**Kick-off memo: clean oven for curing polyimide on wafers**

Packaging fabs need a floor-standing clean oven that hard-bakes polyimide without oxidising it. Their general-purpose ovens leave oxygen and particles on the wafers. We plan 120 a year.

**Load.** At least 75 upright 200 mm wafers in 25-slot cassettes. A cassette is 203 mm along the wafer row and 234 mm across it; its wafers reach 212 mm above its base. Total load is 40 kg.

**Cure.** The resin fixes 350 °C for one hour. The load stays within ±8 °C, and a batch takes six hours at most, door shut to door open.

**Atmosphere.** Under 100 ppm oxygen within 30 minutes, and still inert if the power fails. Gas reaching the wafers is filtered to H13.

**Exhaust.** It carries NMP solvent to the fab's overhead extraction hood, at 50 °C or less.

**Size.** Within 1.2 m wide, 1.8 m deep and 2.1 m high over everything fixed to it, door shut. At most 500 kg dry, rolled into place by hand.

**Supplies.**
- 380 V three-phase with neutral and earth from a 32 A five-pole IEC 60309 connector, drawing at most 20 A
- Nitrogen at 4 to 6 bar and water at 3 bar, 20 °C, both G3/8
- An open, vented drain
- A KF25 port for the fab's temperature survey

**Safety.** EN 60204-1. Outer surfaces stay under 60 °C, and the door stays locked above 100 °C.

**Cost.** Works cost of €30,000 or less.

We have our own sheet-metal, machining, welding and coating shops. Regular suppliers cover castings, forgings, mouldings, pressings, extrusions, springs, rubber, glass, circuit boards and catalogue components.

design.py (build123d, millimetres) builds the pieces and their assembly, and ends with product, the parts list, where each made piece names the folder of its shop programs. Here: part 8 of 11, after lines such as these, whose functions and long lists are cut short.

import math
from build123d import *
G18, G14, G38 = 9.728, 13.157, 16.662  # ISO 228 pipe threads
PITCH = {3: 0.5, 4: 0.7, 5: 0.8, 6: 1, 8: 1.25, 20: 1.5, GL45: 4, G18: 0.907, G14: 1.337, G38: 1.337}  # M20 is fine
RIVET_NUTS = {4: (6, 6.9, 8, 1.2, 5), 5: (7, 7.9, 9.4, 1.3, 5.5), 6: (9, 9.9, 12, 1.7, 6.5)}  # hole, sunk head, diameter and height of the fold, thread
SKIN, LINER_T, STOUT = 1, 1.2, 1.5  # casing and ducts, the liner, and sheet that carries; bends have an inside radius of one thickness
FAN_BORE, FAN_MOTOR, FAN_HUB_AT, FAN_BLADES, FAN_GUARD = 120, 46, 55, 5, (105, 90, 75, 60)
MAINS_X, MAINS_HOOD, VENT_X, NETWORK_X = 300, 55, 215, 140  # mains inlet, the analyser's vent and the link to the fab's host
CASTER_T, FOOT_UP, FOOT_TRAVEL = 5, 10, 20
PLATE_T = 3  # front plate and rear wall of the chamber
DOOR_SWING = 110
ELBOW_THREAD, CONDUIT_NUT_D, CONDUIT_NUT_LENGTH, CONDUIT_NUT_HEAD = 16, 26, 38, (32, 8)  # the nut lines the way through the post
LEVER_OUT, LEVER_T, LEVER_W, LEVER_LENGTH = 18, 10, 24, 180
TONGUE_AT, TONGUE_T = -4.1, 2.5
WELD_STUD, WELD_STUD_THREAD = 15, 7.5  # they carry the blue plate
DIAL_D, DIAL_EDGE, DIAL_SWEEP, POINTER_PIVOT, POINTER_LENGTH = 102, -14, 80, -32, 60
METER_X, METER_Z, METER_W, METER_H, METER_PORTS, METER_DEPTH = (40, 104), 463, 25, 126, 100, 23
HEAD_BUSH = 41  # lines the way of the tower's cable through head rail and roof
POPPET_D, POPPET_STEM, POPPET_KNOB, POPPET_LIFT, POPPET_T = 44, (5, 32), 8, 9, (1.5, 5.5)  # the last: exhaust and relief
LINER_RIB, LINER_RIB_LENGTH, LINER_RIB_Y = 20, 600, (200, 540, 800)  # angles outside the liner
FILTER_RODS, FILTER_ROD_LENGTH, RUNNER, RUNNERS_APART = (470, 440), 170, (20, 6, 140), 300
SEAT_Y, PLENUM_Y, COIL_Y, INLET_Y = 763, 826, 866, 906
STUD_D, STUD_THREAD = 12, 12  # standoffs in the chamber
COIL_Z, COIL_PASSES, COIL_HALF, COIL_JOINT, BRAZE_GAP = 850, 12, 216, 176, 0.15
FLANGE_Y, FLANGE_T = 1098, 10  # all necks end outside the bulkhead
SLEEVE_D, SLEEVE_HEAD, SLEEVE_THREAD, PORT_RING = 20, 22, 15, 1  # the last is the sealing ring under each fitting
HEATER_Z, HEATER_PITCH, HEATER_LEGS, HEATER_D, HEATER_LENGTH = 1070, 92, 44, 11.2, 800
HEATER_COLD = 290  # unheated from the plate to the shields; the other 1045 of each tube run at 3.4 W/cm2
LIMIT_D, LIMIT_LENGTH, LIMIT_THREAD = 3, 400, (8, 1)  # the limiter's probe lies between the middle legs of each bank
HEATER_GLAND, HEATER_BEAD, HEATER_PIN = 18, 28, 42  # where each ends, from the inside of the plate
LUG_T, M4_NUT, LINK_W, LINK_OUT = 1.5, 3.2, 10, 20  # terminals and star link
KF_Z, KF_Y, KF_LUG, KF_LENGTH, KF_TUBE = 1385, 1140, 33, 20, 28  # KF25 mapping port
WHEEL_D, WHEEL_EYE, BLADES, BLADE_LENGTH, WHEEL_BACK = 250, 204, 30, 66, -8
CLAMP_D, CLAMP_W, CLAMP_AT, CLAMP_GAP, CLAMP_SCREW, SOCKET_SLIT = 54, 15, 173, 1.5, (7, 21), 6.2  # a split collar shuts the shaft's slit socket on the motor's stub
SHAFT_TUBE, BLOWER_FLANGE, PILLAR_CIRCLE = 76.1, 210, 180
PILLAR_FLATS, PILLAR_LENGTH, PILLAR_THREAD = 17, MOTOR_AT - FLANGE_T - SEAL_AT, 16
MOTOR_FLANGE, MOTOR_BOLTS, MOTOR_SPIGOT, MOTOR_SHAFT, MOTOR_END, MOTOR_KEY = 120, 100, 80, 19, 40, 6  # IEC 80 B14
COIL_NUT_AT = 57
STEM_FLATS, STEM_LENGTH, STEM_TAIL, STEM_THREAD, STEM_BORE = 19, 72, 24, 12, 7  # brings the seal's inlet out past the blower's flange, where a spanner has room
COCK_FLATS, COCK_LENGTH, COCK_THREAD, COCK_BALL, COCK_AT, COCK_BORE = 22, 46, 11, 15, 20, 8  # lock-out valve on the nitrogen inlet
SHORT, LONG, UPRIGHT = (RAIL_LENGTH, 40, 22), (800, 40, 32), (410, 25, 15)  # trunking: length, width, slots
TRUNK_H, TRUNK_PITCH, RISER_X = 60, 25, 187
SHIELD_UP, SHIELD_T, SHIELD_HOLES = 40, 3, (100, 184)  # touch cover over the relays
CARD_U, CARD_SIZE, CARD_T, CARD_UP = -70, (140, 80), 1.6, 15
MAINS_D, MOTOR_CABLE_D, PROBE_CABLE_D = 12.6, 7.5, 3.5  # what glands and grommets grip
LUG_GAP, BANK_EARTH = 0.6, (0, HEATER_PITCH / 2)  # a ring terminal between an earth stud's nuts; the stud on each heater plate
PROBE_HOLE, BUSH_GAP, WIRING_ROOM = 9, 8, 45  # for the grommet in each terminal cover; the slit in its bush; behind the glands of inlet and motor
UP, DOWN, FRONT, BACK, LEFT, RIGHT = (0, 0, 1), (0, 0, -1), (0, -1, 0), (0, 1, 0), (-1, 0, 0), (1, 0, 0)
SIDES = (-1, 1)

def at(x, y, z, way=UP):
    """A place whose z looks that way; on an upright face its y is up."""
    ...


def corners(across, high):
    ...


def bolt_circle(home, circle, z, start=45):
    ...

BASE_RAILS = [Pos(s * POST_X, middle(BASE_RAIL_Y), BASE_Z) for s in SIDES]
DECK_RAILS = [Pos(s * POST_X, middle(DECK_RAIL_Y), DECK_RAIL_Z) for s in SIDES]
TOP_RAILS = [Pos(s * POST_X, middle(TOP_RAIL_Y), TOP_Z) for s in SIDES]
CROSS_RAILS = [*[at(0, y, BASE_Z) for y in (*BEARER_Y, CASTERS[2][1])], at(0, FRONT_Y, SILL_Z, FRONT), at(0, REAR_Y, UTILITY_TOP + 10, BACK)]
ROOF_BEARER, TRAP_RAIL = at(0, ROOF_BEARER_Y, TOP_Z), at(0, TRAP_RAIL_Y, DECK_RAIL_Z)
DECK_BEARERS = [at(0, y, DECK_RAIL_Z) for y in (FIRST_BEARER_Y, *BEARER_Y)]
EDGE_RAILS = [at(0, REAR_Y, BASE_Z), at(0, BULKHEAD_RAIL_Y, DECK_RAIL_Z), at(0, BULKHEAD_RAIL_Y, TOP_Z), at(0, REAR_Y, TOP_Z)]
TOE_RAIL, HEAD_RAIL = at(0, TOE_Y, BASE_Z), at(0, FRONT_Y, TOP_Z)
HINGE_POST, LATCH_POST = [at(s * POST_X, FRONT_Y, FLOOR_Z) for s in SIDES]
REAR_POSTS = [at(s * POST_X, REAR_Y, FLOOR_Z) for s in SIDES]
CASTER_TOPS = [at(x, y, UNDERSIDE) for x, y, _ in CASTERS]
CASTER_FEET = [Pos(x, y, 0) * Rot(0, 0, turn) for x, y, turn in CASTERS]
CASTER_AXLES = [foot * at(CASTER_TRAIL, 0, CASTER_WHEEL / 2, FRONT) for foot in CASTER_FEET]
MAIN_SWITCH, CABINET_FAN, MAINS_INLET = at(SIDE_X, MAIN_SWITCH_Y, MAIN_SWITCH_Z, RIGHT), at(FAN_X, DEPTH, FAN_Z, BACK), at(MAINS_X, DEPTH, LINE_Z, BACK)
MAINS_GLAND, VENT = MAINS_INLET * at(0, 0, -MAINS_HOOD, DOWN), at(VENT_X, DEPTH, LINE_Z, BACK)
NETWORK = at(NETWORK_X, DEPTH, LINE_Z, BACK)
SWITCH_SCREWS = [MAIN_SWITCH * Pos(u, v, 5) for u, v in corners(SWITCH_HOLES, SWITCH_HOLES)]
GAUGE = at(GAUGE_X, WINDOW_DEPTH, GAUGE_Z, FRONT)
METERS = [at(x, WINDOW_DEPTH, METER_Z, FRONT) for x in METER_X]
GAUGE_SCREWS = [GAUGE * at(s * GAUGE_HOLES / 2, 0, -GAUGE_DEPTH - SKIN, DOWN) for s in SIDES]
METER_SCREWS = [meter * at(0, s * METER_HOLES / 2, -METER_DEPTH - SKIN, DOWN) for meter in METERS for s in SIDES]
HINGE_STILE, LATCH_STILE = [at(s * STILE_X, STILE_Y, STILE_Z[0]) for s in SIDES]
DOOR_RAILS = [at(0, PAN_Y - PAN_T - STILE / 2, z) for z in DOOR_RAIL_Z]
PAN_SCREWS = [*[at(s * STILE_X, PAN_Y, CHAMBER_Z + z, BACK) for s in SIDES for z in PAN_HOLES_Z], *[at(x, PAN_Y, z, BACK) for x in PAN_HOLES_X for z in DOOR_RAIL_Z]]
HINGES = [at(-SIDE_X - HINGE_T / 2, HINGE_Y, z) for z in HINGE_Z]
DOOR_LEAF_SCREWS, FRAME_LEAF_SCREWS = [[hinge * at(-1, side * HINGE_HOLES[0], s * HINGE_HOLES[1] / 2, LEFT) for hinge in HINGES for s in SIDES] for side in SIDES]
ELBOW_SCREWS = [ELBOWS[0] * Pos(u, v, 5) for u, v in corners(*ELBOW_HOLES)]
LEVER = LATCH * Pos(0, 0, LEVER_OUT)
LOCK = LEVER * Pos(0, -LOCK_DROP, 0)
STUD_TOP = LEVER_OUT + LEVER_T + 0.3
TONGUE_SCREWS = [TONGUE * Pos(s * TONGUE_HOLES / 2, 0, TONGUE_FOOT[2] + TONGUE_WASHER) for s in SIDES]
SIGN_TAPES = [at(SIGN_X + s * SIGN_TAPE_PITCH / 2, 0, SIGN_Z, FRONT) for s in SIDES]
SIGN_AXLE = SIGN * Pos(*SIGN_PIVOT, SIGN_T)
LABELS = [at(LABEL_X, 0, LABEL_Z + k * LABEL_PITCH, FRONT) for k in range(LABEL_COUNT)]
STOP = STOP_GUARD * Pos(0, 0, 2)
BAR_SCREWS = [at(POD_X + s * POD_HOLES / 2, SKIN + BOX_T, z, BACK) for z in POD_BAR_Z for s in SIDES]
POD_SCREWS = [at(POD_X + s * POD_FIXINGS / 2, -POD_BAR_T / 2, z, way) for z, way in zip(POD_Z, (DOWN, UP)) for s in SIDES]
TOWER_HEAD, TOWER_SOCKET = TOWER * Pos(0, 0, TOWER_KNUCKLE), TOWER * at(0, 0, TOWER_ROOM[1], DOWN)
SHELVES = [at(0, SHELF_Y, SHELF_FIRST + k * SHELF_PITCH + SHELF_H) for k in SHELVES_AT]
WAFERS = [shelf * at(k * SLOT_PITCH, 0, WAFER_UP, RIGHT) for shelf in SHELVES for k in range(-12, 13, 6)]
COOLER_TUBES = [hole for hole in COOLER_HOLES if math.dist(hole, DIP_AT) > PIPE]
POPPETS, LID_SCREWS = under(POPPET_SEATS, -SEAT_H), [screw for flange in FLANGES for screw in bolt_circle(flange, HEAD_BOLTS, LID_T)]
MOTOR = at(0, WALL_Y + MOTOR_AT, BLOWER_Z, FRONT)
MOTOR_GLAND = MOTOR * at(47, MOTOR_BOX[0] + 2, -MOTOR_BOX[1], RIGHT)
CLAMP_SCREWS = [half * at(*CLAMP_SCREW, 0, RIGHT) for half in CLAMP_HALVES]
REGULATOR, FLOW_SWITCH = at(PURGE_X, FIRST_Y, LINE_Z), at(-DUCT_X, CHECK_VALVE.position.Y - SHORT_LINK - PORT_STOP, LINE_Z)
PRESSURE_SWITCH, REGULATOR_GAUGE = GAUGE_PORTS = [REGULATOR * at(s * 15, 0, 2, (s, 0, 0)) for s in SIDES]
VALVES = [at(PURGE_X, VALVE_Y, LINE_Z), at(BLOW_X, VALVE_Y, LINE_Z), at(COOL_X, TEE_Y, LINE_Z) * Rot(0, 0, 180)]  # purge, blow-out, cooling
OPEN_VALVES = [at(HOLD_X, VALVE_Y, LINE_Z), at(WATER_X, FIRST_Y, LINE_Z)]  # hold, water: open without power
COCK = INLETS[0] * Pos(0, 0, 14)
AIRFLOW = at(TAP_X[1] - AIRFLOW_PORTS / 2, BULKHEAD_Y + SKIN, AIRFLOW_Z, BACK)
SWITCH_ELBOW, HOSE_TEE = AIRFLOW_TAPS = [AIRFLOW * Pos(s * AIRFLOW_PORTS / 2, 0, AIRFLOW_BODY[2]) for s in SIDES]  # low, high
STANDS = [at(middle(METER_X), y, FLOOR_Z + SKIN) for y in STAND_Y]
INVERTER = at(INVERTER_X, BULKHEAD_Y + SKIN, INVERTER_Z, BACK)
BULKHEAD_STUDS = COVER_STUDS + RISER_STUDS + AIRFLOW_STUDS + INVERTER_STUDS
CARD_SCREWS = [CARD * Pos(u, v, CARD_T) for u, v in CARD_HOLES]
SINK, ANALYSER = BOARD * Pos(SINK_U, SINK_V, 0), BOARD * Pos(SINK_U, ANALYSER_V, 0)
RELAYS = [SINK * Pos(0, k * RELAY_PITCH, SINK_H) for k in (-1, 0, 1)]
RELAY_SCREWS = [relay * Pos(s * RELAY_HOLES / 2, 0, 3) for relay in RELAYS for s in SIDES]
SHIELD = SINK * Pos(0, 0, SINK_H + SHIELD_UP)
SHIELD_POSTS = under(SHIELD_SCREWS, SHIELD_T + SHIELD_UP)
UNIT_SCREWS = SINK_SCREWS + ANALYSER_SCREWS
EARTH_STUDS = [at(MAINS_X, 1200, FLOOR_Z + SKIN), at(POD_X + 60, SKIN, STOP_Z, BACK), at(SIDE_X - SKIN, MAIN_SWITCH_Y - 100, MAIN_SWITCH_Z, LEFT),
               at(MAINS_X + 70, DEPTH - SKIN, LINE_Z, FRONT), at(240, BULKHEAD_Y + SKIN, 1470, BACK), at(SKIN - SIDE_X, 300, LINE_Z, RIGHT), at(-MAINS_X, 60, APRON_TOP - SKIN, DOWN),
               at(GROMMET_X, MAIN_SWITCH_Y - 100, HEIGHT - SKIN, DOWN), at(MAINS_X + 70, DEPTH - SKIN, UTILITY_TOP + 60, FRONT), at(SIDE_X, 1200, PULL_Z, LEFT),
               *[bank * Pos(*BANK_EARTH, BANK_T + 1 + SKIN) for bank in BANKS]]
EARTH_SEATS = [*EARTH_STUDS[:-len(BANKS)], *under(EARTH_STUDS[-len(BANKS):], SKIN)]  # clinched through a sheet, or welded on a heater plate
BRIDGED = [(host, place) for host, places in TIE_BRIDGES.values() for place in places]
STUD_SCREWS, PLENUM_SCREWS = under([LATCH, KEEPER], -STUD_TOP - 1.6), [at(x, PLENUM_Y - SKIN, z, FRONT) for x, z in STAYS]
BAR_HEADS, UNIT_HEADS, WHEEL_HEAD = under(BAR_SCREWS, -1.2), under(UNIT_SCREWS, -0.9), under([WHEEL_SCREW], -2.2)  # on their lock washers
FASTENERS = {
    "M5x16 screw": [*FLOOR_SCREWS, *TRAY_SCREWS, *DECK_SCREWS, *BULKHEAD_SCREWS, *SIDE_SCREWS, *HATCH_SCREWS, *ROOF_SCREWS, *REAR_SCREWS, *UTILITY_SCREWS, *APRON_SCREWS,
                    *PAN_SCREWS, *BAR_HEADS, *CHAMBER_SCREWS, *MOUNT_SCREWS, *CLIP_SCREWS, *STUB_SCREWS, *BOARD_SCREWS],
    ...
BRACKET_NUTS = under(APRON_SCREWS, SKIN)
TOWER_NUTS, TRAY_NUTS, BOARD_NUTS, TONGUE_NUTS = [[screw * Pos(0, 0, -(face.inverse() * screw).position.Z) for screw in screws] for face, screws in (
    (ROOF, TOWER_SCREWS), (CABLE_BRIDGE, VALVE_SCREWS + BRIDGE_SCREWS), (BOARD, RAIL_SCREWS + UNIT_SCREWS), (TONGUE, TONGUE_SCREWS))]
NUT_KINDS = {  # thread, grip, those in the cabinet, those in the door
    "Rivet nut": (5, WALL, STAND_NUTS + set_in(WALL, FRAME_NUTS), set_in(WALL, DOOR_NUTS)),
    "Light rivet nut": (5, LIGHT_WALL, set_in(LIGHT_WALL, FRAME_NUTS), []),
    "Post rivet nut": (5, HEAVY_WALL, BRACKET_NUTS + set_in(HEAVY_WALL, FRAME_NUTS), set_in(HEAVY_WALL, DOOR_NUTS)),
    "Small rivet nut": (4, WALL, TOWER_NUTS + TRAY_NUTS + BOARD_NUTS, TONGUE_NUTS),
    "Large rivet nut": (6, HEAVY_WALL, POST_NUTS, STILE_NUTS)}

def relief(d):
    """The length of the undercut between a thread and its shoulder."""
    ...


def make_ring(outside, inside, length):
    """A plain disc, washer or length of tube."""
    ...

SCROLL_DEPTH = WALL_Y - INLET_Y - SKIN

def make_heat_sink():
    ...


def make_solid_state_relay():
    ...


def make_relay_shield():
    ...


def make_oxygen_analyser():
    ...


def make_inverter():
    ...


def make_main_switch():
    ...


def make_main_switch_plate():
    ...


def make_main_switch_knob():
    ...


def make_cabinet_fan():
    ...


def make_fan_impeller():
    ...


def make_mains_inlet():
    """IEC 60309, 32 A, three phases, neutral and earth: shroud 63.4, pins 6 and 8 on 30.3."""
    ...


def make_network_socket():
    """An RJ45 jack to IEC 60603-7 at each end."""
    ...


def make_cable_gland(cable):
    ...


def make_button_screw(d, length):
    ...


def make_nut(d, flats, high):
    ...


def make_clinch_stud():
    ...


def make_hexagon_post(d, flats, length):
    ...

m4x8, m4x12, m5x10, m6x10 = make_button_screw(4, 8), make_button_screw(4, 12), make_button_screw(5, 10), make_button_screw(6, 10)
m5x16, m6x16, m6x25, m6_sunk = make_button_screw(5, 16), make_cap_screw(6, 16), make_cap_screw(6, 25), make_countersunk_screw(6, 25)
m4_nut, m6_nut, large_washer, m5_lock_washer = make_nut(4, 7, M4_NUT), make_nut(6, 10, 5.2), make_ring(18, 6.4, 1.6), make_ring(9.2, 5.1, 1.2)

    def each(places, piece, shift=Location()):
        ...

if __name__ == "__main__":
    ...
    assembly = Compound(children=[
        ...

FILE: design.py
        *each(CARD_SCREWS, make_button_screw(3, 6)),  # Board screw
        SINK * make_heat_sink(),  # Heat sink-1
        *each(RELAYS, make_solid_state_relay()),  # Solid state relay
        *each(SHIELD_POSTS, make_hexagon_post(4, 7, SHIELD_UP)),  # Shield post
        SHIELD * make_relay_shield(),  # Relay shield-1
        ANALYSER * make_oxygen_analyser(),  # Oxygen analyser-1
        INVERTER * make_inverter(),  # Inverter-1
        *each(UNIT_SCREWS + RELAY_SCREWS, make_ring(7.6, 4.1, 0.9)),  # Unit lock washer
        *each(RELAY_SCREWS, make_button_screw(4, 10), Pos(0, 0, 0.9)),  # Relay screw
        MAIN_SWITCH * make_main_switch(),  # Main switch-1
        MAIN_SWITCH * make_main_switch_plate(),  # Main switch plate-1
        MAIN_SWITCH * make_main_switch_knob(),  # Main switch knob-1
        CABINET_FAN * make_cabinet_fan(),  # Cabinet fan-1
        CABINET_FAN * Pos(0, 0, -FAN_HUB_AT) * make_fan_impeller(),  # Fan impeller-1
        NETWORK * make_network_socket(),  # Network socket-1
        NETWORK * at(0, 0, -SKIN, DOWN) * make_nut(22, 27, 5),  # Socket nut-1
        MAINS_INLET * make_mains_inlet(),  # Mains inlet-1
        MAINS_GLAND * make_cable_gland(MAINS_D),  # Mains gland-1
        *each(EARTH_STUDS, make_clinch_stud(), Pos(0, 0, -SKIN)),  # Earth stud
        *each(EARTH_SEATS, make_ring(8, 4.3, 1)),  # Earth washer
        *each([stud * Pos(0, 0, z) for stud in EARTH_SEATS for z in (1, 1 + M4_NUT + LUG_GAP)], m4_nut),  # Earth nut
        *each(FASTENERS["M5x16 screw"], m5x16),  # M5x16 screw
        *each(FASTENERS["M4x12 screw"], m4x12),  # M4x12 screw
        *each(FASTENERS["M6x10 screw"], m6x10),  # M6x10 screw
        *each(FASTENERS["M4x16 screw"], make_button_screw(4, 16)),  # M4x16 screw
        *each(FASTENERS["M4x8 screw"], m4x8),  # M4x8 screw
        *each(FASTENERS["M6x25 screw"], m6x25),  # M6x25 screw
        *each(FASTENERS["M6x16 screw"], m6x16),  # M6x16 screw
        *each(FASTENERS["M5 lock washer"], m5_lock_washer),  # M5 lock washer
        *each(FASTENERS["M4 nut"], m4_nut),  # M4 nut
    ])

    # ------------------------------------------------------------ the product

    GREY, POD_GREY, BLUE, IVORY = "#cfcfcc paint", "#9b9aa1 paint", "#0b3cb0 paint", "#e8e4d8 plastic"
    FRAME_STEEL, SHEET, GALVANISED, STAINLESS = "mild steel S235", "steel DC01", "galvanised steel DX51D", "stainless steel 304"

    def made(material, finish, *names, **more):
        return {name: {"folder": name.lower().replace(" ", "_"), "material": material, "finish": finish, **more} for name in names}

    def bought(name, sold_as, material=None, finish=None, grams=None, **more):
        return {name: {"bought": sold_as, **{key: v for key, v in (("material", material), ("finish", finish), ("grams", grams)) if v}, **more}}

    def standard(sold_as, *names):
        return {name: {"bought": sold_as, "material": STAINLESS, "finish": "stainless"} for name in names}

    def thread(male, d, pitch, start, end, home=Location()):
        return {"male": male, "d": d, "pitch": pitch, "from": point(home, 0, 0, start), "to": point(home, 0, 0, end)}

    def point(home, *where):
        return [round(v, 3) for v in (home * Pos(*(where or (0, 0, 0)))).position]

    def every(name, places):
        return [f"{name}-{k + 1}" for k in range(places if isinstance(places, int) else len(places))]

    def fitted(name, places):
        return [f"{name}-{FASTENERS[name].index(place) + 1}" for place in places]

    def some(name, *numbers):
        return [f"{name}-{k}" for k in numbers]

    CASTER = "levelling caster, wheel 50, plate 90 x 90, 250 kg"
    PANEL = "touch panel 214 x 158, window 178 x 104, 24 V 6 W"
    BUTTON = "emergency stop switch, hole 22, mushroom 40, twist release, 2 NC, 24 V 3 A"
    DIAL = "differential pressure gauge 0 to 1000 Pa, flush, 114"
    METER = "panel flowmeter with needle valve, nitrogen, tube 10"  # the purge meter reads to 200 L/min and the hold meter to 50
    LIGHT = "folding light tower 55 mm, 3 segments, LED 24 V 3 W"
    DRIVE = "IEC induction motor 80 B14, 1.1 kW, 2850 rpm, 230/400 V"  # the inverter holds 0.25 m3/s: 1600 rpm cold, 2630 at 350 C
    VALVE = "solenoid valve 2/2, closed at rest, orifice 5.5, tube 10, 24 V 8 W"
    OPEN_VALVE = VALVE.replace("closed", "open")  # a hot load keeps its nitrogen, and exhaust and door seals their water, when the power fails
    HEPA = "HEPA filter H13, 400 C, sealed with high-temperature ceramic cement, 457 x 610 x 150"
    INTERLOCK = "safety door switch 40 x 190 for hinged doors, locking 1300 N, 24 V"
    ISOLATOR = "main switch 32 A 400 V, 4-pole with earth terminal, four screws on 48, plate 64 x 64"
    KEY_LOCK = "cam lock 12 mm with key"
    STATUS = "equipment status sign 234 x 264, with a riveted friction disc"
    FILTER_FAN = "filter fan with shaded-pole motor, cut-out 124, 55 m3/h, 230 V 19 W"
    ELEMENT = f"tubular heating element 1250 W, for star on 380 V, moving air, tube 11.2, U 44 x {HEATER_LENGTH}, {HEATER_COLD} unheated, M16"
    LOCKOUT = "ball valve G3/8 male and female, bore 8, lever lockable by padlock"
    TRUNKINGS = {"Short trunking": 2, "Long trunking": 2, "Upright trunking": 3}
    WOOL_GRAMS = {"Floor wool": 6850, "Heel wool": 840, "Side wool": 6010, "Left roof wool": 3860, "Right roof wool": 3860, "Door wool": 5320}
    RAIL_COLOURS = {"Earth terminal": "green", "Safety relay": "yellow", "Controller": "dark grey", "Analogue module": "dark grey", "Temperature limiter": "black"}
    RAIL_SOLD_AS = {
        "Main breaker": ("residual current circuit breaker 4-pole C20, 30 mA type B, 400 V", 420), "Control breaker": ("circuit breaker 2-pole C4 400 V", 136),
        "Power supply": ("rail power supply 24 V 5 A 120 W", 432), "Motor breaker": ("motor protection circuit breaker 2.5 to 4 A 400 V", 260),
        "Motor contactor": ("contactor 3-pole 9 A with mirror contact, coil 24 V DC", 130), "Heater contactor": ("contactor 3-pole 25 A with mirror contact, coil 24 V DC", 254),
        "Heater fuses": ("fuse holder 3-pole with 10 x 38 semiconductor fuses, 16 A 500 V", 190),
        "Current monitor": ("three-phase heater current monitor 2 to 20 A, supply 24 V 2 W", 200),
        "Temperature limiter": ("safety temperature limiter, two inputs type K, manual reset cut-out, 24 V", 250), "Controller": ("compact PLC, 14 inputs, 14 outputs, RS-485 and Ethernet, 24 V 12 W", 415),
        "Analogue module": ("PLC module for thermocouples and 4 to 20 mA, 24 V 2 W", 220), "Safety relay": ("safety relay, two channels, monitored reset, 3 contacts, 24 V", 320),
        "Valve relay": ("relay module for a rail, two channels, one make and one break contact, 6 A, coils 24 V", 90),
        "Distribution block": ("distribution terminal block for a rail, 18 x 2.5 mm2, 24 A", 48), "Rail terminal": ("four-tier terminal block for a rail, 2.5 mm2, 20 A 500 V", 24),
        "Earth terminal": ("four-tier earth terminal block for a rail, 8 clamps to 4 mm2", 30), "End stop": ("snap-on end stop for a 35 mm rail", 8)}

    pieces = {
        **made(FRAME_STEEL, GREY, "Base rail", "Deck rail", "Top rail", "Cross rail", "Deck bearer", "Edge rail", "Toe rail", "Head rail", "Hinge post", "Latch post",
               "Rear post", "Roof bearer", "Trap rail", "Caster pad", "Lock pad", "Hinge stile", "Latch stile", "Door rail"),
        **made(SHEET, GREY, "Kick strip", "Left panel", "Right panel", "Service hatch", "Roof", "Rear panel", "Utility panel", "Apron", "Window reveal", "Door skin", "Apron bracket",
               "Trap hatch"),
        **made(SHEET, POD_GREY, "Pod", "Screen tray", "Screen cheek"),
        **made(SHEET, BLUE, "Instrument plate"),
        **made(GALVANISED, "zinc steel", "Floor", "Deck", "Bulkhead", "Gauge stirrup", "Meter stirrup", "Valve tray", "Pipe stand", "Terminal cover",
               "Electrical plate", "Cartridge bracket", "Drip pan", "Cable bridge", "Back box", "Plate shim"),

        **made(STAINLESS, "stainless", "Door pan", "Door plug", "Inner rib", "Middle rib", "Outer rib", "Frame leaf", "Door leaf", "Latch lever",
               "Front plate", "Liner floor", "Rear wall", "Saddle", "Seal jacket", "Mapping port", "Mapping tube", "Heater neck", "Heater flange", "Heater plate",
               "Exhaust poppet", "Exhaust lid", "Exhaust stub", "Duct stud", "Scroll", "Scroll hood", "Hood top", "Inlet plate", "Plenum", "Throat", "Filter runner",
               "Filter guard", "Duct wall", "Shelf rail", "Shelf", "Shaft tube", "Seal cover", "Spring seat", "Seal spring", "Blower shaft", "Wheel hub", "Wheel disc",
               "Wheel blade", "Wheel ring", "Wheel washer", "Link pipe", "Branch pipe", "Meter pipe", "Gas feed pipe", "Jacket feed pipe", "Jacket drain pipe", "Water turn pipe",
               "Coil feed pipe", "Coil drain pipe", "Heater rest", "Liner rib", "Wall rib", "Long wall rib", "Neck baffle", "Baffle stud",
               "Coil hairpin", "Return bend", "Coil tail", "Fin block", "Coil cheek", "Inlet ring", "Stub collar", "Heat shield", "Pressure lance",
               "Short link", "Return pipe", "Blow out pipe", "Condenser feed pipe", "Coil elbow pipe", "Condenser inlet", "Condenser shell", "Tube plate", "Condenser tube",
               "Exhaust riser", "Condenser mount", "Header collar", "Seat plate", "Poppet seat", "Relief poppet", "Head collar", "Head flange", "Level bracket", "Exhaust pipe"),
        **made(STAINLESS, "stainless", "Liner roof", folder="liner_floor"),
        **made(STAINLESS, "stainless", "Latch base", "Keeper plate", "Stop pin", "Shelf rib", "Cross rib", "Duct strip", "Plenum strip", "Duct stop", "Liner shield",
               "Scroll flange", "Throat flange", "Sump plate", "Dip tube", "Drain socket", "Bottle pocket", "Exhaust pot"),
        **made(STAINLESS, "stainless", "Gas stem", threads=[thread(True, G14, PITCH[G14], -relief(G14), -STEM_THREAD)]),
        **made(STAINLESS, "stainless", "Latch stud", threads=[thread(False, 6, 1, STUD_TOP, STUD_TOP - 10)]),
        **made(STAINLESS, "stainless", "Scroll stud", threads=[thread(False, 6, 1, SCROLL_DEPTH, SCROLL_DEPTH - STUD_THREAD)]),
        **made(STAINLESS, "stainless", "Plenum stud", threads=[thread(True, 6, 1, -relief(6), 1 - STUD_THREAD), thread(False, 6, 1, INLET_Y - PLENUM_Y, INLET_Y - PLENUM_Y - STUD_THREAD)]),
        **made(STAINLESS, "stainless", "Filter seat", threads=[thread(False, 6, 1, 0, -PLATE_T, Pos(u, v)) for u, v in corners(*FILTER_RODS)]),
        **made(STAINLESS, "stainless", "Motor pillar", threads=[thread(True, 8, 1.25, -relief(8), 0.5 - FLANGE_T), thread(False, 8, 1.25, PILLAR_LENGTH, PILLAR_LENGTH - PILLAR_THREAD)]),
        **made(STAINLESS, "stainless", "Port sleeve", threads=[thread(False, G14, PITCH[G14], 0, -SLEEVE_THREAD)]),
        **made(STAINLESS, "stainless", "Blower flange", threads=[thread(False, 8, 1.25, 0, -FLANGE_T, hole) for hole in bolt_circle(Location(), PILLAR_CIRCLE, 0)]),
        **made("aluminium 6061-T6", "aluminium", "Cooling disc", "Motor plate"),
        **made("aluminium 6063-T6", "aluminium", "Heat sink", "Pod bar", "Panel shim"),
        **made("phosphor bronze", "bronze", "Keeper roller"),
        **made("acetal (POM)", "black plastic", "Latch grip"),
        **made("acetal (POM)", "black plastic", "Conduit nut", threads=[thread(False, 20, 1.5, -CONDUIT_NUT_LENGTH, ELBOW_THREAD - CONDUIT_NUT_LENGTH)]),
        **made("PTFE", "white plastic", "Seal disc"),
        **made("silicone", "#b5402a rubber", "Inner door seal", "Outer door seal"),
        **made("mica sheet", "#b8a880 mica", "Heater gasket"),
        **made("nickel alloy 200", "nickel", "Star link"),
        **made("PC V0", "clear", "Relay shield"),
        **made("FR4", "green", "Interface board"),

        **standard("ISO7380 M5x16", "M5x16 screw"), **standard("ISO7380 M5x10", "Pocket screw"), **standard("ISO7380 M5x20", "Bracket screw"), **standard("ISO7380 M3x6", "Board screw"),
        **standard("ISO7380 M4x8", "M4x8 screw"), **standard("ISO7380 M4x10", "Relay screw"), **standard("ISO7380 M4x16", "M4x16 screw"),
        **standard("ISO7380 M4x12", "M4x12 screw"),
        **standard("ISO7380 M4x6", "Lock screw"), **standard("ISO7380 M5x25", "Grip screw"), **standard("ISO4032 M3", "Board nut"),
        **standard("ISO7380 M6x10", "M6x10 screw"), **standard("ISO10642 M6x25", "Latch screw"),
        **standard("ISO4762 M5x12", "Lid screw"), **standard("ISO4032 M5", "Tray nut"),
        **standard("ISO4762 M6x25", "M6x25 screw"), **standard("ISO4762 M6x16", "M6x16 screw"),
        **standard("ISO4762 M6x20", "Motor screw"),
        **standard("ISO4762 M6x12", "Toe screw"), **standard("ISO4762 M5x50", "Door lock screw"), **standard("ISO4762 M5x40", "Cover screw"), **standard("ISO4762 M5x20", "KF screw"),
        **standard("ISO4762 M8x20", "Pillar screw"), **standard("ISO4017 M8x12", "Caster bolt"), **standard("ISO4026 M5x8", "Set screw"),
        **standard("ISO4032 M4", "Earth nut", "M4 nut", "Terminal nut"), **standard("ISO4032 M6", "Filter nut"),
        **standard("ISO4035 M12", "Fitting nut"), **standard("ISO4035 M16x1.5", "Heater nut"),
        **standard("ROD M6x170", "Filter rod"), **standard("CLINCH M6", "Clinch nut"), **standard("STUD M4x16", "Earth stud", "Bulkhead stud"),
        **bought("Hinge pin", "hardened stainless dowel pin 8 m6 x 90, to ISO 8734", "stainless steel 420", "stainless"), **standard("ISO2338 6x16", "Lock peg"),
        **standard("large washer ISO7093 M6, 18 x 1.6", "Stud washer"), **standard("thick washer DIN 7349 M4, 12 x 1.6", "Tongue washer"),
        **standard("parallel key DIN6885 A 5 x 5 x 20", "Wheel key"), **standard("KF blank flange KF25, stainless", "KF blank"), **standard("inner centring ring KF25, without O-ring", "KF ring"),
        **standard("compression tee, tube 10", "Tee"), **standard("compression cross, tube 10", "Cross"), **standard("compression union, tube 10, graphite ferrules", "Union"),
        **standard("spring lock washer M5, DIN 127 B, 5.1 x 9.2 x 1.2", "M5 lock washer"), **standard("spring lock washer M4, DIN 127 B, 4.1 x 7.6 x 0.9", "Unit lock washer"),
        **standard("spring lock washer M6, DIN 127 B, 6.1 x 11.8 x 1.6", "Motor lock washer"), **standard("spring lock washer M8, DIN 127 B, 8.1 x 14.8 x 2", "Pillar lock washer"),
        **standard("wedge lock washer pair M6, DIN 25201, 6.5 x 10.8 x 2.2", "Wheel lock washer"),
        **standard("wedge lock washer pair M6, wide, DIN 25201, 6.5 x 13.5 x 2", "Keeper lock washer"), **standard("compression elbow, tube 10", "Gas elbow"),
        **bought("Shaft clamp", "half of a two-piece clamp collar 30 x 54 x 15, opposed screws M6", STAINLESS, "stainless", 80,
                 threads=[thread(False, 6, 1, CLAMP_GAP / 2, 12, at(0, -CLAMP_SCREW[1], 0, RIGHT))]),
        **bought("Gas hose", "corrugated stainless hose DN8 with braid, tube ends 10, 295 long", STAINLESS, "stainless", 100),
        **bought("Lockout valve body", LOCKOUT, STAINLESS, "stainless", 130,
                 threads=[thread(True, G38, PITCH[G38], 0, -COCK_THREAD), thread(False, G38, PITCH[G38], COCK_LENGTH, COCK_LENGTH - COCK_THREAD - 2)]),
        **bought("Lockout valve handle", LOCKOUT, STAINLESS, "red paint", 35),
        **bought("Limiter probe", f"temperature probe K, {LIMIT_D} x {LIMIT_LENGTH}, gland M8 x 1 with sealing edge, cable, 1000 C", STAINLESS, "stainless", 35,
                 threads=[thread(True, *LIMIT_THREAD, 0, -8)]),
        **bought("Scroll gasket", "glass fibre tape 12 x 3, 550 C, heat-cleaned, cut to length", "glass fibre felt", "white felt", 45),
        **bought("Throat gasket", "glass fibre tape 9 x 3, 550 C, heat-cleaned, cut to length", "glass fibre felt", "white felt", 15),
        **standard("in-line flow restrictor, orifice 2, tube 10", "Flow restrictor"), **standard("in-line flow restrictor, orifice 0.7, tube 10", "Coil restrictor"),
        **standard("in-line check valve with metal seat, opens at 0.07 bar, tube 10, graphite ferrules, 400 C", "Check valve"),
        **standard("in-line check valve with soft seat, orifice 2.5, tube 10", "Gas check valve"),
        **bought("Chamber pressure switch", "low-pressure switch for gases, opens at 620 Pa, G1/4, 24 V 2 A", STAINLESS, "stainless", 160, threads=[thread(True, G14, PITCH[G14], 0, -10)]),
        **bought("Gas flow switch", "nitrogen flow switch, set to 15 L/min, passes 250, tube 10, 24 V 1 A", STAINLESS, "stainless", 190),
        **bought("Exhaust bellows", "lined bellows KF25, 80 long", STAINLESS, "stainless", 110),
        **bought("Exhaust coupling", "band clamp for two tube ends 42.4, with EPDM sleeve", STAINLESS, "stainless", 190), **standard("two-lug pipe clip for tube 42.4, DIN 1593", "Stub clip"),
        **bought("Tray stud", "weld stud M5 x 12, ISO 13918 PT, steel 4.8, copper plated", FRAME_STEEL, "copper plated steel", threads=[thread(True, 5, PITCH[5], 1, 12)]),
        **bought("Port ring", "flat ring DIN 7603 for G1/4, 13.3 x 17 x 1, soft aluminium", "aluminium", "aluminium"),
        **bought("Gland ring", "flat ring DIN 7603 for M16, 16.2 x 22 x 1.5, soft aluminium", "aluminium", "aluminium"),
        **standard("conical washer DIN 6796 M4, 4.3 x 9 x 1", "Terminal washer"), **standard("conical washer DIN 6796 M6, 6.4 x 14 x 1.5", "Conical washer"),
        **bought("Airflow switch", "differential pressure switch for gases, 20 to 300 Pa, set to 25, G1/8, 24 V 2 A", "aluminium", "aluminium", 180,
                 threads=[thread(False, G18, PITCH[G18], 0, -9, AIRFLOW.inverse() * tap) for tap in AIRFLOW_TAPS]),
        **bought("Hose tee", "swivel branch tee G1/8, compression nuts for tube 6", STAINLESS, "stainless", threads=[thread(True, G18, PITCH[G18], 0, -7)]),
        **bought("Switch elbow", "swivel elbow G1/8, compression nut for tube 6", STAINLESS, "stainless", threads=[thread(True, G18, PITCH[G18], 0, -7)]),
        **bought("Tap elbow", "long swivel elbow G1/4, compression nut for tube 6", STAINLESS, "stainless", threads=[thread(True, G14, PITCH[G14], 0, -10)]),
        **bought("Carbon cartridge", "in-line activated carbon cartridge 36 x 130, neck M12, for tube 6", "aluminium", "aluminium", 130, threads=[thread(True, 12, 1.75, 0, 12)]),
        **bought("Leak sensor", "optical water leak sensor on a self-adhesive base, 24 V 0.5 W", "PVC", "blue plastic", 12),
        **bought("Level sensor", "flat capacitive level sensor on a self-adhesive base, 24 V 0.3 W", "PBT", "black plastic", 10),
        **bought("Lid O-ring", "ORING 118x2.5", "rubber FFKM"), **bought("Drain O-ring", "ORING 10x2", "rubber FFKM"), **bought("Cover O-ring", "ORING 70x2.5", "rubber FKM"),
        **bought("KF seal", "ORING 28x5", "rubber FFKM"),  # FKM swells where the solvent condenses
        **bought("KF clamp", "half of a bolted clamp KF25", "aluminium", "aluminium", 32, threads=[thread(False, 5, 0.8, 0.5, 9, at(-KF_LUG, 0, 0, BACK))]),
        **bought("Plate stud", "weld stud with inside thread M5, 8 x 15, ISO 13918 IT, steel 4.8, copper plated", FRAME_STEEL, "copper plated steel",
                 threads=[thread(False, 5, PITCH[5], WELD_STUD, WELD_STUD - WELD_STUD_THREAD)]),
        **{name: {"bought": f"blind rivet nut M{d}, small countersunk head, sheet 0.5-3, steel", "material": "steel", "finish": "zinc steel", "set": True,
                  "threads": [thread(False, d, PITCH[d], -grip - RIVET_NUTS[d][3], -grip - sum(RIVET_NUTS[d][3:]))]} for name, (d, grip, *_) in NUT_KINDS.items()},
        **{name: {"bought": f"male-female hexagon standoff M{d} x {length} + {2 * d}, brass", "material": "brass", "finish": "brass",
                  "threads": [thread(True, d, PITCH[d], 0, -2 * d), thread(False, d, PITCH[d], length, length - 2 * d)]}
           for name, d, length in (("Board post", 3, CARD_UP), ("Shield post", 4, SHIELD_UP))},
        **bought("Pipe clip", "single-lug pipe clip for tube 10, DIN 1596, M5", STAINLESS, "stainless"),
        **bought("Tie bridge", "spot-weld bridge for cable ties to 4.8 wide, 28 x 6 x 5", FRAME_STEEL, "zinc steel"),
        **bought("Probe grommet", f"silicone grommet for hole {PROBE_HOLE}, cable {PROBE_CABLE_D}, 200 C", "silicone", "red rubber"),
        **bought("Ring lug", "bare ring terminal 1.5 to 2.5 mm2, M4, nickel, 650 C", "nickel alloy 200", "nickel", 1.2),
        **bought("Mains gland", "cable gland M20 x 1.5, cable 7 to 13 mm, nylon", "PA6", "light grey plastic", 13, threads=[thread(True, 20, 1.5, 0, -9)]),
        **bought("Motor gland", "EMC cable gland M20 x 1.5, cable 7 to 12 mm, with screen contact", "brass", "nickel", 38, threads=[thread(True, 20, 1.5, 0, -9)]),
        **bought("Vent fitting", "bulkhead fitting M12, for tube 6", STAINLESS, "stainless", threads=[thread(True, 12, 1.75, 0, -12)]),
        **bought("Hinge bush", "flanged composite bush 8 x 10 x 9.5, flange 15", "steel", "steel", 3),
        **bought("Lever bush", "wrapped composite bush 14 x 16 x 10", "steel", "steel", 3),
        **bought("Caster plate", CASTER, "steel", "zinc steel", 380), **bought("Caster body", CASTER, "aluminium", "#e8e4d8 paint", 520),
        **bought("Caster thumbwheel", CASTER, "PA6", "#8c1c14 plastic", 60), **bought("Caster foot", CASTER, "steel", "black rubber", 130),
        **bought("Caster wheel", CASTER, "PA6", "black plastic", 120),
        **bought("Recessed pull", "snap-in recessed pull 84 x 56", "ABS", "#b4b4b2 plastic", 16),
        **{name: {"bought": f"nylon cable bush {size}", "material": "PA6", "finish": "black plastic"}
           for name, size in (("Stile bush", "20 x 30"), ("Head bush", f"12 x {HEAD_BUSH}"), ("Grommet", "14 x 6"), ("Box bush", "20 x 6"))},
        **bought("Cover bush", "open PTFE cable bush 22 x 6", "PTFE", "white plastic"),
        **standard("ISO7380 M5x8", "Instrument screw"), **standard("toothed lock washer DIN6798 M4", "Earth washer"),
        **bought("Base elbow", "conduit elbow M20, for corrugated conduit 21", "PA6", "black plastic", 30, threads=[thread(True, 20, 1.5, 0, -ELBOW_THREAD)]),
        **bought("Door elbow", "flanged conduit elbow, for corrugated conduit 21", "PA6", "black plastic", 55),
        **bought("Tower foot", LIGHT, "PC", IVORY, 70), **bought("Tower body", LIGHT, "PC", IVORY, 130), **bought("Tower cap", LIGHT, "PC", IVORY, 12),
        **bought("Green lens", LIGHT, "PC", "green plastic", 35), **bought("Amber lens", LIGHT, "PC", "#e8a010 plastic", 35), **bought("Red lens", LIGHT, "PC", "red plastic", 35),
        **bought("Gauge case", DIAL, "aluminium", "black paint", 430, threads=[thread(False, 4, 0.7, -SKIN, -10, GAUGE.inverse() * screw) for screw in GAUGE_SCREWS]),
        **bought("Gauge dial", DIAL, "aluminium", "white paint", 15), **bought("Gauge movement", DIAL, "aluminium", "#8a8480 paint", 45),
        **bought("Gauge pointer", DIAL, "aluminium", "black paint", 0.3), **bought("Gauge glass", DIAL, "acrylic", "clear", 15),
        **bought("Flowmeter frame", METER, STAINLESS, "chrome", 60), **bought("Flowmeter float", METER, STAINLESS, "blackened steel", 1),
        **bought("Flowmeter block", METER, "acrylic", "clear", 130, threads=[thread(False, 8, 0.75, 0, -10, Pos(0, -METER_PORTS / 2)),
                                                                            *[thread(False, 4, 0.7, -SKIN, -9, METERS[0].inverse() * screw) for screw in METER_SCREWS[:2]]]),
        **bought("Flowmeter knob", METER, STAINLESS, "black plastic", 15, threads=[thread(True, 8, 0.75, 4, -5)]), **bought("Knob cap", METER, "aluminium", "aluminium", 0.2),
        **bought("Touch panel", PANEL, "PC-ABS V0", "black plastic", 747), **bought("Touch screen", PANEL, "glass", "#3a3d40 plastic", 53),
        **bought("Panel clip", "mounting clip with screw, for a touch panel", "steel", "zinc steel", 6),
        **bought("Stop guard", "guard collar 70 for a 22 mm emergency stop", "PA6", "yellow plastic", 35),
        **bought("Emergency stop body", BUTTON, "PA6", "black plastic", 14, threads=[thread(True, 22, 1.5, -13, -0.5)]),
        **bought("Emergency stop head", BUTTON, "PA6", "red plastic", 14), **bought("Emergency stop contacts", BUTTON, "PA6", "grey plastic", 28),
        **bought("Emergency stop nut", BUTTON, "PA6", "grey plastic", 4, threads=[thread(False, 22, 1.5, 0, 6)]),
        **bought("Lock barrel", KEY_LOCK, "zinc", "chrome", 16, threads=[thread(True, 12, 1, LEVER_T - 1, -4)]), **bought("Lock tongue", KEY_LOCK, "steel", "zinc steel", 4),
        **bought("Lock key", KEY_LOCK, "steel", "nickel", 15, threads=[thread(False, 4, 0.7, TONGUE_AT - TONGUE_T, TONGUE_AT + 6)]),
        **bought("Lock nut", "barrel nut M12 x 1, 16 across flats", "steel", "zinc steel", 3, threads=[thread(False, 12, 1, 0, 3.5)]),
        **bought("Door lock", INTERLOCK, "PA6-GF30", "red plastic", 500), **bought("Door lock tongue", INTERLOCK, STAINLESS, "stainless", 34),
        **bought("Status sign", STATUS, "acrylic", "#e6e6ea plastic", 147), **bought("Status disc", STATUS, "acrylic", "#1c1c9c plastic", 19),
        **bought("Warning label", "self-adhesive warning label 95 x 47", "PET", "#e4e2dc plastic", 1.8),
        **bought("Sign tape", "double-sided foam tape 19 x 1, cut to length", "PE foam", "white plastic", 0.6),
        **{name: {"bought": "rigid mineral fibre board 100 kg/m3, 650 C, foil-faced, cut to size", "material": "mineral fibre board", "finish": "#c8b478 paint", "grams": grams}
           for name, grams in WOOL_GRAMS.items()},
        **bought("Throat wool", "mineral wool blanket 100 kg/m3, 650 C, strip 30 x 100", "mineral wool felt", "#c8b478 felt", 850),
        **bought("Plug wool", "mineral wool blanket 100 kg/m3, 650 C, 60 thick, cut to size", "mineral wool felt", "#c8b478 felt", 2110),
        **bought("Rear wool", "mineral wool blanket 100 kg/m3, 650 C, 100 thick, cut to size and slit at the necks", "mineral wool felt", "#c8b478 felt", 3490),
        **bought("Heater", ELEMENT, "nickel alloy 625", "stainless", 720, threads=[thread(True, 16, 1.5, 0, HEATER_GLAND, Pos(0, s * HEATER_LEGS / 2)) for s in SIDES]),
        **bought("Ceramic bead", ELEMENT, "alumina", "white plastic", 2.4),
        **bought("Cold pin", ELEMENT, "nickel alloy 200", "nickel", 2.6, threads=[thread(True, 4, PITCH[4], 0, HEATER_BEAD - HEATER_PIN)]),
        **bought("Temperature probe", "temperature probe K, 6 x 320, G1/4, cable, 1000 C", STAINLESS, "stainless", 90, threads=[thread(True, G14, 1.337, 0, -12)]),
        **bought("Hose nipple", "straight connector G1/4, compression nut for tube 6", STAINLESS, "stainless", threads=[thread(True, G14, 1.337, 0, -10)]),
        **bought("Tube connector", "compression connector G1/4, tube 10, bored through, graphite ferrule", STAINLESS, "stainless", threads=[thread(True, G14, 1.337, 0, -12)]),
        **bought("Inlet fitting", "bulkhead fitting G3/8 female, tube 10", STAINLESS, "stainless", threads=[thread(True, 24, 1.5, 0, -16), thread(False, G38, 1.337, 14, 1)]),
        **bought("Inlet nut", "bulkhead nut M24 x 1.5", STAINLESS, "stainless", threads=[thread(False, 24, 1.5, 0, 6)]),
        **bought("Trap bottle", "laboratory bottle 250 ml, GL45", "glass", "clear", 190),
        **bought("Bottle gasket", "flat sealing ring for GL45, 30 x 45 x 2.5", "rubber EPDM", "black rubber"),
        **bought("Filter frame", HEPA, STAINLESS, "stainless", 4200), **bought("Filter pack", HEPA, "glass fibre paper", "white paint", 3800),
        **bought("Filter gasket", HEPA, "glass fibre felt", "white felt", 60),
        **bought("Cassette", "wafer cassette 200 mm, 25 slots", "aluminium", "aluminium", prop=True),
        **bought("Wafer", "silicon wafer 200 mm", "crystal silicon", "#b07a30 paint", 53, prop=True),
        **bought("Motor housing", DRIVE, "aluminium", "grey paint", 8360,
                 threads=[*[thread(False, 6, 1, 0, -11, hole) for hole in bolt_circle(Location(), MOTOR_BOLTS, 0)], thread(False, 20, 1.5, 0, -12, MOTOR.inverse() * MOTOR_GLAND)]),
        **bought("Motor cowl", DRIVE, "mild steel", "black paint", 285), **bought("Motor shaft", DRIVE, "steel C45", "steel", 855),
        **{name: piece for kind, sold_as in (("Valve", VALVE), ("Open valve", OPEN_VALVE)) for name, piece in {
            **bought(f"{kind} body", sold_as, STAINLESS, "stainless", 280, threads=[thread(True, 8, 1.25, COIL_NUT_AT - 0.5, COIL_NUT_AT + 6)]),
            **bought(f"{kind} coil", sold_as, "PA6-GF30", "black plastic", 140), **bought(f"{kind} plunger", sold_as, "stainless steel 430", "stainless", 15)}.items()},
        **standard("ISO4035 M8", "Valve nut"),
        **bought("Regulator", "nitrogen pressure regulator 0.5 to 4 bar, tube 10", STAINLESS, "stainless", 520,
                 threads=[thread(False, G18, PITCH[G18], 0, -9, REGULATOR.inverse() * port) for port in GAUGE_PORTS]),
        **bought("Regulator gauge", "pressure gauge 27, 0 to 4 bar, G1/8 at the back", STAINLESS, "stainless", 30, threads=[thread(True, G18, PITCH[G18], 0, -8)]),
        **bought("Gas filter", "in-line sintered metal gas filter 0.01 um, 200 L/min, tube ends 10", STAINLESS, "stainless", 60),
        **bought("Water strainer", "Y strainer, mesh 0.25, tube ends 10", STAINLESS, "stainless", 110),
        **bought("Pressure switch", "pressure switch 0.5 to 4 bar, G1/8, 24 V", STAINLESS, "stainless", 60, threads=[thread(True, G18, PITCH[G18], 0, -8)]),
        **bought("Flow switch", "water flow switch 1 L/min, tube 10, 24 V 1 A", STAINLESS, "stainless", 320),
        **bought("DIN rail", "top-hat rail 35 x 7.5, cut to length", "steel", "zinc steel"),
        **{name + part: {"bought": f"{sold_as} {wide} x {TRUNK_H}, cut to {length}", "material": "PC-ABS V0", "finish": "grey plastic"}
           for name, (length, wide, _) in zip(TRUNKINGS, (SHORT, LONG, UPRIGHT)) for part, sold_as in (("", "halogen-free slotted trunking"), (" lid", "lid for halogen-free trunking"))},
        **{name: {"bought": sold_as, "material": "PA6-GF30 V0", "finish": RAIL_COLOURS.get(name, "light grey") + " plastic", "grams": grams}
           for name, (sold_as, grams) in RAIL_SOLD_AS.items()},
        **bought("Solid state relay", "solid state relay, zero-crossing, 25 A 380 V, input 24 V", "PBT-GF30 V0", "white plastic", 103),
        **bought("Oxygen analyser", "zirconia oxygen analyser 1 ppm to 25%, with sample pump and alarm contact, 24 V 20 W", "aluminium", "dark grey paint", 1400),
        **bought("Inverter", "frequency inverter for a motor of 1.1 kW, three-phase 400 V, IP20", "PC-ABS V0", "dark grey plastic", 1100),
        **bought("Main switch", ISOLATOR, "PA6 V0", "black plastic", 170, threads=[thread(False, 4, 0.7, -5 - SKIN, -16, MAIN_SWITCH.inverse() * screw) for screw in SWITCH_SCREWS]),
        **bought("Main switch plate", ISOLATOR, "ABS", "yellow plastic", 20),
        **bought("Main switch knob", ISOLATOR, "PA6", "red plastic", 16),
        **bought("Cabinet fan", FILTER_FAN, "ABS V0", "light grey plastic", 860), **bought("Fan impeller", FILTER_FAN, "PBT-GF30 V0", "black plastic", 140),
        **bought("Network socket", "panel feed-through coupler RJ45, hole 22", "PA6 V0", "black plastic", 22, threads=[thread(True, 22, 1.5, 0, -14)]),
        **bought("Socket nut", "panel nut M22 x 1.5, 27 across flats", "PA6 V0", "black plastic", 2, threads=[thread(False, 22, 1.5, 0, 5)]),
        **bought("Mains inlet", "mains inlet plug IEC 60309, panel mounted, 3P+N+E, 32 A 380 V", "PA6 V0", "red plastic", 210,
                 threads=[thread(False, 20, 1.5, -MAINS_HOOD, 12 - MAINS_HOOD)]),
    }

    WAFERS_EACH = len(WAFERS) // len(SHELVES)
    LOADS = [every("Wafer", WAFERS)[k * WAFERS_EACH:(k + 1) * WAFERS_EACH] for k in range(len(SHELVES))]
    VALVE_NAMES, OPEN_NAMES, METER_NAMES = ("purge valve", "blow-out valve", "cooling valve"), ("hold valve", "water valve"), ("purge", "hold")
    RIBS, LENSES = ["Inner rib-1", "Middle rib-1", "Outer rib-1"], ["Green lens-1", "Amber lens-1", "Red lens-1", "Tower cap-1"]
    HOOPS, GUSSETS = len(LINER_RIB_Y), ["Long wall rib-1", *every("Wall rib", 3)]
    ANGLES = every("Liner rib", 4 * HOOPS)  # roof, right, left, floor
    HAIRPINS, BUNDLE = every("Coil hairpin", COIL_PASSES // 2), [*every("Condenser tube", COOLER_TUBES), "Exhaust riser-1", "Dip tube-1"]
    COIL_BENDS = ["Coil tail-1", *every("Return bend", COIL_PASSES // 2 - 1), "Coil tail-2"]  # as the water passes them

    bodies = {
        "cabinet": ["Base rail-1"],
        "door": ["Door skin-1", "Hinge stile-1", "Latch stile-1", *every("Door rail", 2), "Door wool-1", "Plug wool-1", "Door pan-1", "Door plug-1", *RIBS,
                 "Inner door seal-1", "Outer door seal-1", *fitted("M5x16 screw", PAN_SCREWS + BAR_HEADS), *every("Door leaf", 2), *every("Hinge bush", 4), *fitted("M6x25 screw", DOOR_LEAF_SCREWS),
                 "Door elbow-1", *fitted("M4x12 screw", ELBOW_SCREWS + POD_SCREWS), "Latch base-1", *some("Latch screw", 1, 2), "Latch stud-1", "Stud washer-1", *fitted("M6x10 screw", STUD_SCREWS[:1]), "Stop pin-1", "Lock peg-1",
                 "Door lock tongue-1", *every("Tongue washer", 2), *fitted("M4x16 screw", TONGUE_SCREWS), "Stile bush-1", "Status sign-1", *every("Sign tape", SIGN_TAPES), *every("Warning label", LABELS),
                 "Pod-1", "Screen tray-1", *every("Screen cheek", 2), *every("Pod bar", 2), *fitted("M5 lock washer", BAR_SCREWS), "Back box-1", "Box bush-1",
                 "Touch panel-1", "Touch screen-1", *every("Panel clip", 4), "Stop guard-1", "Emergency stop body-1", "Emergency stop nut-1", "Emergency stop contacts-1",
                 "Earth stud-2", "Earth washer-2", *some("Earth nut", 3, 4), *[f"Tie bridge-{k}" for k, (host, _) in enumerate(BRIDGED, 1) if host == "Hinge stile-1"],
                 *[nut for name, (*_, cabinet, door) in NUT_KINDS.items() for nut in every(name, cabinet + door)[len(cabinet):]]],
        "latch": ["Latch lever-1", "Lever bush-1", "Latch grip-1", *every("Grip screw", 2), "Lock barrel-1", "Lock nut-1"],
        "key": ["Lock key-1", "Lock tongue-1", "Lock screw-1"],
        "rotor": ["Motor shaft-1", "Blower shaft-1", "Cooling disc-1", "Set screw-1", "Wheel key-1", "Wheel hub-1", "Wheel disc-1", *every("Wheel blade", BLADES),
                  "Wheel ring-1", "Wheel washer-1", "Wheel lock washer-1", *every("Shaft clamp", 2), *fitted("M6x16 screw", WHEEL_HEAD + CLAMP_SCREWS)],
        "lower shelf": ["Shelf-1", *some("Shelf rib", 1, 2), "Cassette-1", *LOADS[0]],
        "upper shelf": ["Shelf-2", *some("Shelf rib", 3, 4), "Cassette-2", *LOADS[1]],
        "stop button": ["Emergency stop head-1"],
        "main switch": ["Main switch knob-1"],
        "lock-out valve": ["Lockout valve handle-1"],
        "poppet": ["Exhaust poppet-1"],
        "relief poppet": ["Relief poppet-1"],
        **{name: [f"Open valve plunger-{k}"] for k, name in enumerate(OPEN_NAMES, 1)},
        "tower": ["Tower body-1", *LENSES],
        "status disc": ["Status disc-1"],
        "pointer": ["Gauge pointer-1"],
        "impeller": ["Fan impeller-1"],
        **{name: [f"Valve plunger-{k}"] for k, name in enumerate(VALVE_NAMES, 1)},
        **{f"{name} knob": [f"Flowmeter knob-{k}", f"Knob cap-{k}"] for k, name in enumerate(METER_NAMES, 1)},
        **{f"{name} float": [f"Flowmeter float-{k}"] for k, name in enumerate(METER_NAMES, 1)},
        **{f"caster {k}": [f"Caster body-{k}", f"Caster thumbwheel-{k}"] for k in range(1, 5)},
        **{f"wheel {k}": [f"Caster wheel-{k}"] for k in range(1, 5)},
        **{f"foot {k}": [f"Caster foot-{k}"] for k in range(1, 5)},
    }

    def joint(name, kind, where, axis, span=None, on="cabinet", moves=None, **more):
        return {"name": name, "type": kind, "on": on, "moves": moves or name, "at": where, "axis": list(axis), **({"range": list(span)} if span else {}), **more}

    joints = [
        # The door also waits for its electric lock, which lets go when the chamber has cooled
        joint("door", "hinge", point(HINGES[0]), DOWN, (0, DOOR_SWING), after={"latch": 90}, holds_by=["Latch lever-1", "Keeper roller-1"]),
        joint("latch", "hinge", point(LEVER), LEFT, (0, 90), on="door", holds_by="hand"),  # shut, the seals hold its cam past centre; open, it falls back
        joint("key", "hinge", point(LOCK), LEFT, (0, 90), on="latch", holds_by=["Lock barrel-1", "Lock key-1"]),  # at 90 its tongue stands behind the peg and bars the lever
        joint("blower", "hinge", point(MOTOR), FRONT, moves="rotor"),
        *[joint(name, "slide", point(shelf), FRONT, (0, 200), after={"latch": 90, "door": DOOR_SWING}, comes_out=True)
          for name, shelf in zip(("lower shelf", "upper shelf"), SHELVES)],
        joint("stop button", "slide", point(STOP, 0, 0, 39), BACK, (0, 5), on="door", holds_by=["Emergency stop body-1", "Emergency stop head-1"]),
        joint("main switch", "hinge", point(MAIN_SWITCH), RIGHT, (0, 90), holds_by=["Main switch plate-1", "Main switch knob-1"]),
        joint("lock-out valve", "hinge", point(COCK, 0, 0, COCK_AT), DOWN, (0, 90), holds_by=["Lockout valve body-1", "Lockout valve handle-1"]),
        *[joint(name, "slide", point(seat), UP, (0, POPPET_LIFT), holds_by="load") for name, seat in zip(("poppet", "relief poppet"), POPPETS)],
        joint("tower", "hinge", point(TOWER_HEAD), LEFT, (-90, 90), holds_by=["Tower foot-1", "Tower body-1"]),
        joint("status disc", "hinge", point(SIGN_AXLE), BACK, on="door", holds_by=["Status sign-1", "Status disc-1"]),
        joint("pointer", "hinge", point(GAUGE, 0, POINTER_PIVOT, 10), BACK, (0, DIAL_SWEEP), holds_by="load"),
        joint("cabinet fan", "hinge", point(CABINET_FAN, 0, 0, -FAN_HUB_AT), FRONT, moves="impeller"),
        *[joint(name, "slide", point(valve, 0, 0, 20), UP, (0, 3)) for name, valve in zip(VALVE_NAMES, VALVES)],
        *[joint(name, "slide", point(valve, 0, 0, 20), DOWN, (0, 3)) for name, valve in zip(OPEN_NAMES, OPEN_VALVES)],  # their coils shut them
        *[joint(f"{name} knob", "screw", point(meter, 0, -METER_PORTS / 2, 0), FRONT, (-960, 480), pitch=0.75) for name, meter in zip(METER_NAMES, METERS)],
        *[joint(f"{name} float", "slide", point(meter, 0, 0, -9), UP, (0, 83.3), holds_by="load") for name, meter in zip(METER_NAMES, METERS)],
        *[joint(f"caster {k}", "hinge", point(top), UP) for k, top in enumerate(CASTER_TOPS, 1)],
        *[joint(f"wheel {k}", "hinge", point(axle), Plane(axle).z_dir, on=f"caster {k}") for k, axle in enumerate(CASTER_AXLES, 1)],
        # Each foot is a screw jack in its thumbwheel, and lifts the cabinet once it meets the floor
        *[joint(f"foot {k}", "slide", point(foot), DOWN, (0, FOOT_TRAVEL), on=f"caster {k}", holds_by=[f"Caster thumbwheel-{k}", f"Caster foot-{k}"]) for k, foot in enumerate(CASTER_FEET, 1)],
    ]

    def to(how, first, *others):
        return [[other, first, how] for other in others]

    TUBES = {f"{name}-{k}": Plane(place.position, z_dir=along) for along, kinds in (
        (BACK, {"Base rail": BASE_RAILS, "Deck rail": DECK_RAILS, "Top rail": TOP_RAILS}),
        (RIGHT, {"Cross rail": CROSS_RAILS, "Deck bearer": DECK_BEARERS, "Edge rail": EDGE_RAILS, "Head rail": [HEAD_RAIL], "Door rail": DOOR_RAILS, "Pipe stand": STANDS,
                 "Roof bearer": [ROOF_BEARER], "Trap rail": [TRAP_RAIL]}),
        (UP, {"Hinge post": [HINGE_POST], "Latch post": [LATCH_POST], "Rear post": REAR_POSTS, "Hinge stile": [HINGE_STILE], "Latch stile": [LATCH_STILE]}))
        for name, places in kinds.items() for k, place in enumerate(places, 1)}
    SEATS = {"Head rail-1": TOWER_NUTS, "Valve tray-1": TRAY_NUTS, "Electrical plate-1": BOARD_NUTS, "Door pan-1": TONGUE_NUTS,
             "Apron bracket-1": BRACKET_NUTS[:1], "Apron bracket-2": BRACKET_NUTS[1:]}

    def seat_of(nut):
        """The piece that a rivet nut is set in: for most, the tube or stand whose axis is nearest."""
        nearest = min(TUBES, key=lambda tube: (nut.position - TUBES[tube].origin).cross(TUBES[tube].z_dir).length)
        return next((seat for seat, nuts in SEATS.items() if any(nut is other for other in nuts)), nearest)

    def riveted(name, places):
        return [[nut, seat_of(place), "crimp"] for nut, place in zip(every(name, places), places)]

    joins = [
        *[join for rail in every("Base rail", 2) for join in to("weld", rail, "Toe rail-1", *some("Cross rail", 1, 2, 3), "Edge rail-1")],
        *to("weld", "Base rail-1", "Hinge post-1", "Rear post-1", *some("Caster pad", 1, 3)), *to("weld", "Base rail-2", "Latch post-1", "Rear post-2", *some("Caster pad", 2, 4)),
        *to("weld", "Toe rail-1", "Kick strip-1", *some("Caster pad", 1, 2)), *to("weld", "Cross rail-3", *some("Caster pad", 3, 4)),
        *[join for k, post in ((1, "Hinge post-1"), (2, "Latch post-1")) for join in (
            *to("weld", post, "Cross rail-4", f"Deck rail-{k}", "Head rail-1"), *to("weld", f"Rear post-{k}", "Cross rail-5", f"Deck rail-{k}", f"Top rail-{k}"),
            *to("weld", f"Deck rail-{k}", *every("Deck bearer", 3), "Edge rail-2", "Trap rail-1"), *to("weld", f"Top rail-{k}", "Head rail-1", "Roof bearer-1", *some("Edge rail", 3, 4)))],
        *to("weld", "Apron-1", *every("Window reveal", 2), *every("Plate stud", 4)), *to("press", "Apron-1", *every("Clinch nut", 2)),
        *to("snap", "Left panel-1", "Recessed pull-1"), *to("snap", "Service hatch-1", "Recessed pull-2"), *to("snap", "Rear panel-1", "Cabinet fan-1"),
        *to("weld", "Bulkhead-1", "Cartridge bracket-1"), *to("weld", "Deck bearer-1", "Lock pad-1"), *to("press", "Bulkhead-1", "Grommet-1"),
        *to("press", "Hinge stile-1", "Stile bush-1"), *to("press", "Head rail-1", "Head bush-1"), *to("press", "Rear panel-1", *some("Clinch nut", 3, 4)),
        *to("press", "Back box-1", "Box bush-1"), *to("press", "Bottle pocket-1", "Grommet-2"),
        *[[f"Earth stud-{k}", sheet, "press"] for k, sheet in enumerate((
            "Floor-1", "Door skin-1", "Right panel-1", "Utility panel-1", "Bulkhead-1", "Left panel-1", "Apron-1", "Roof-1", "Rear panel-1", "Service hatch-1"), 1)],
        *to("press", "Bulkhead-1", *every("Bulkhead stud", BULKHEAD_STUDS)), *[[f"Cover bush-{k}", f"Terminal cover-{k}", "press"] for k in (1, 2)],
        *[join for name, (*_, cabinet, door) in NUT_KINDS.items() for join in riveted(name, cabinet + door)], *to("weld", "Floor-1", *every("Pipe stand", 2), "Drip pan-1"),
        *[[f"Spring seat-{k}", f"Seal disc-{k}", "press"] for k in (1, 2)],
        *[[f"Tie bridge-{k}", host, "weld"] for k, (host, _) in enumerate(BRIDGED, 1)],
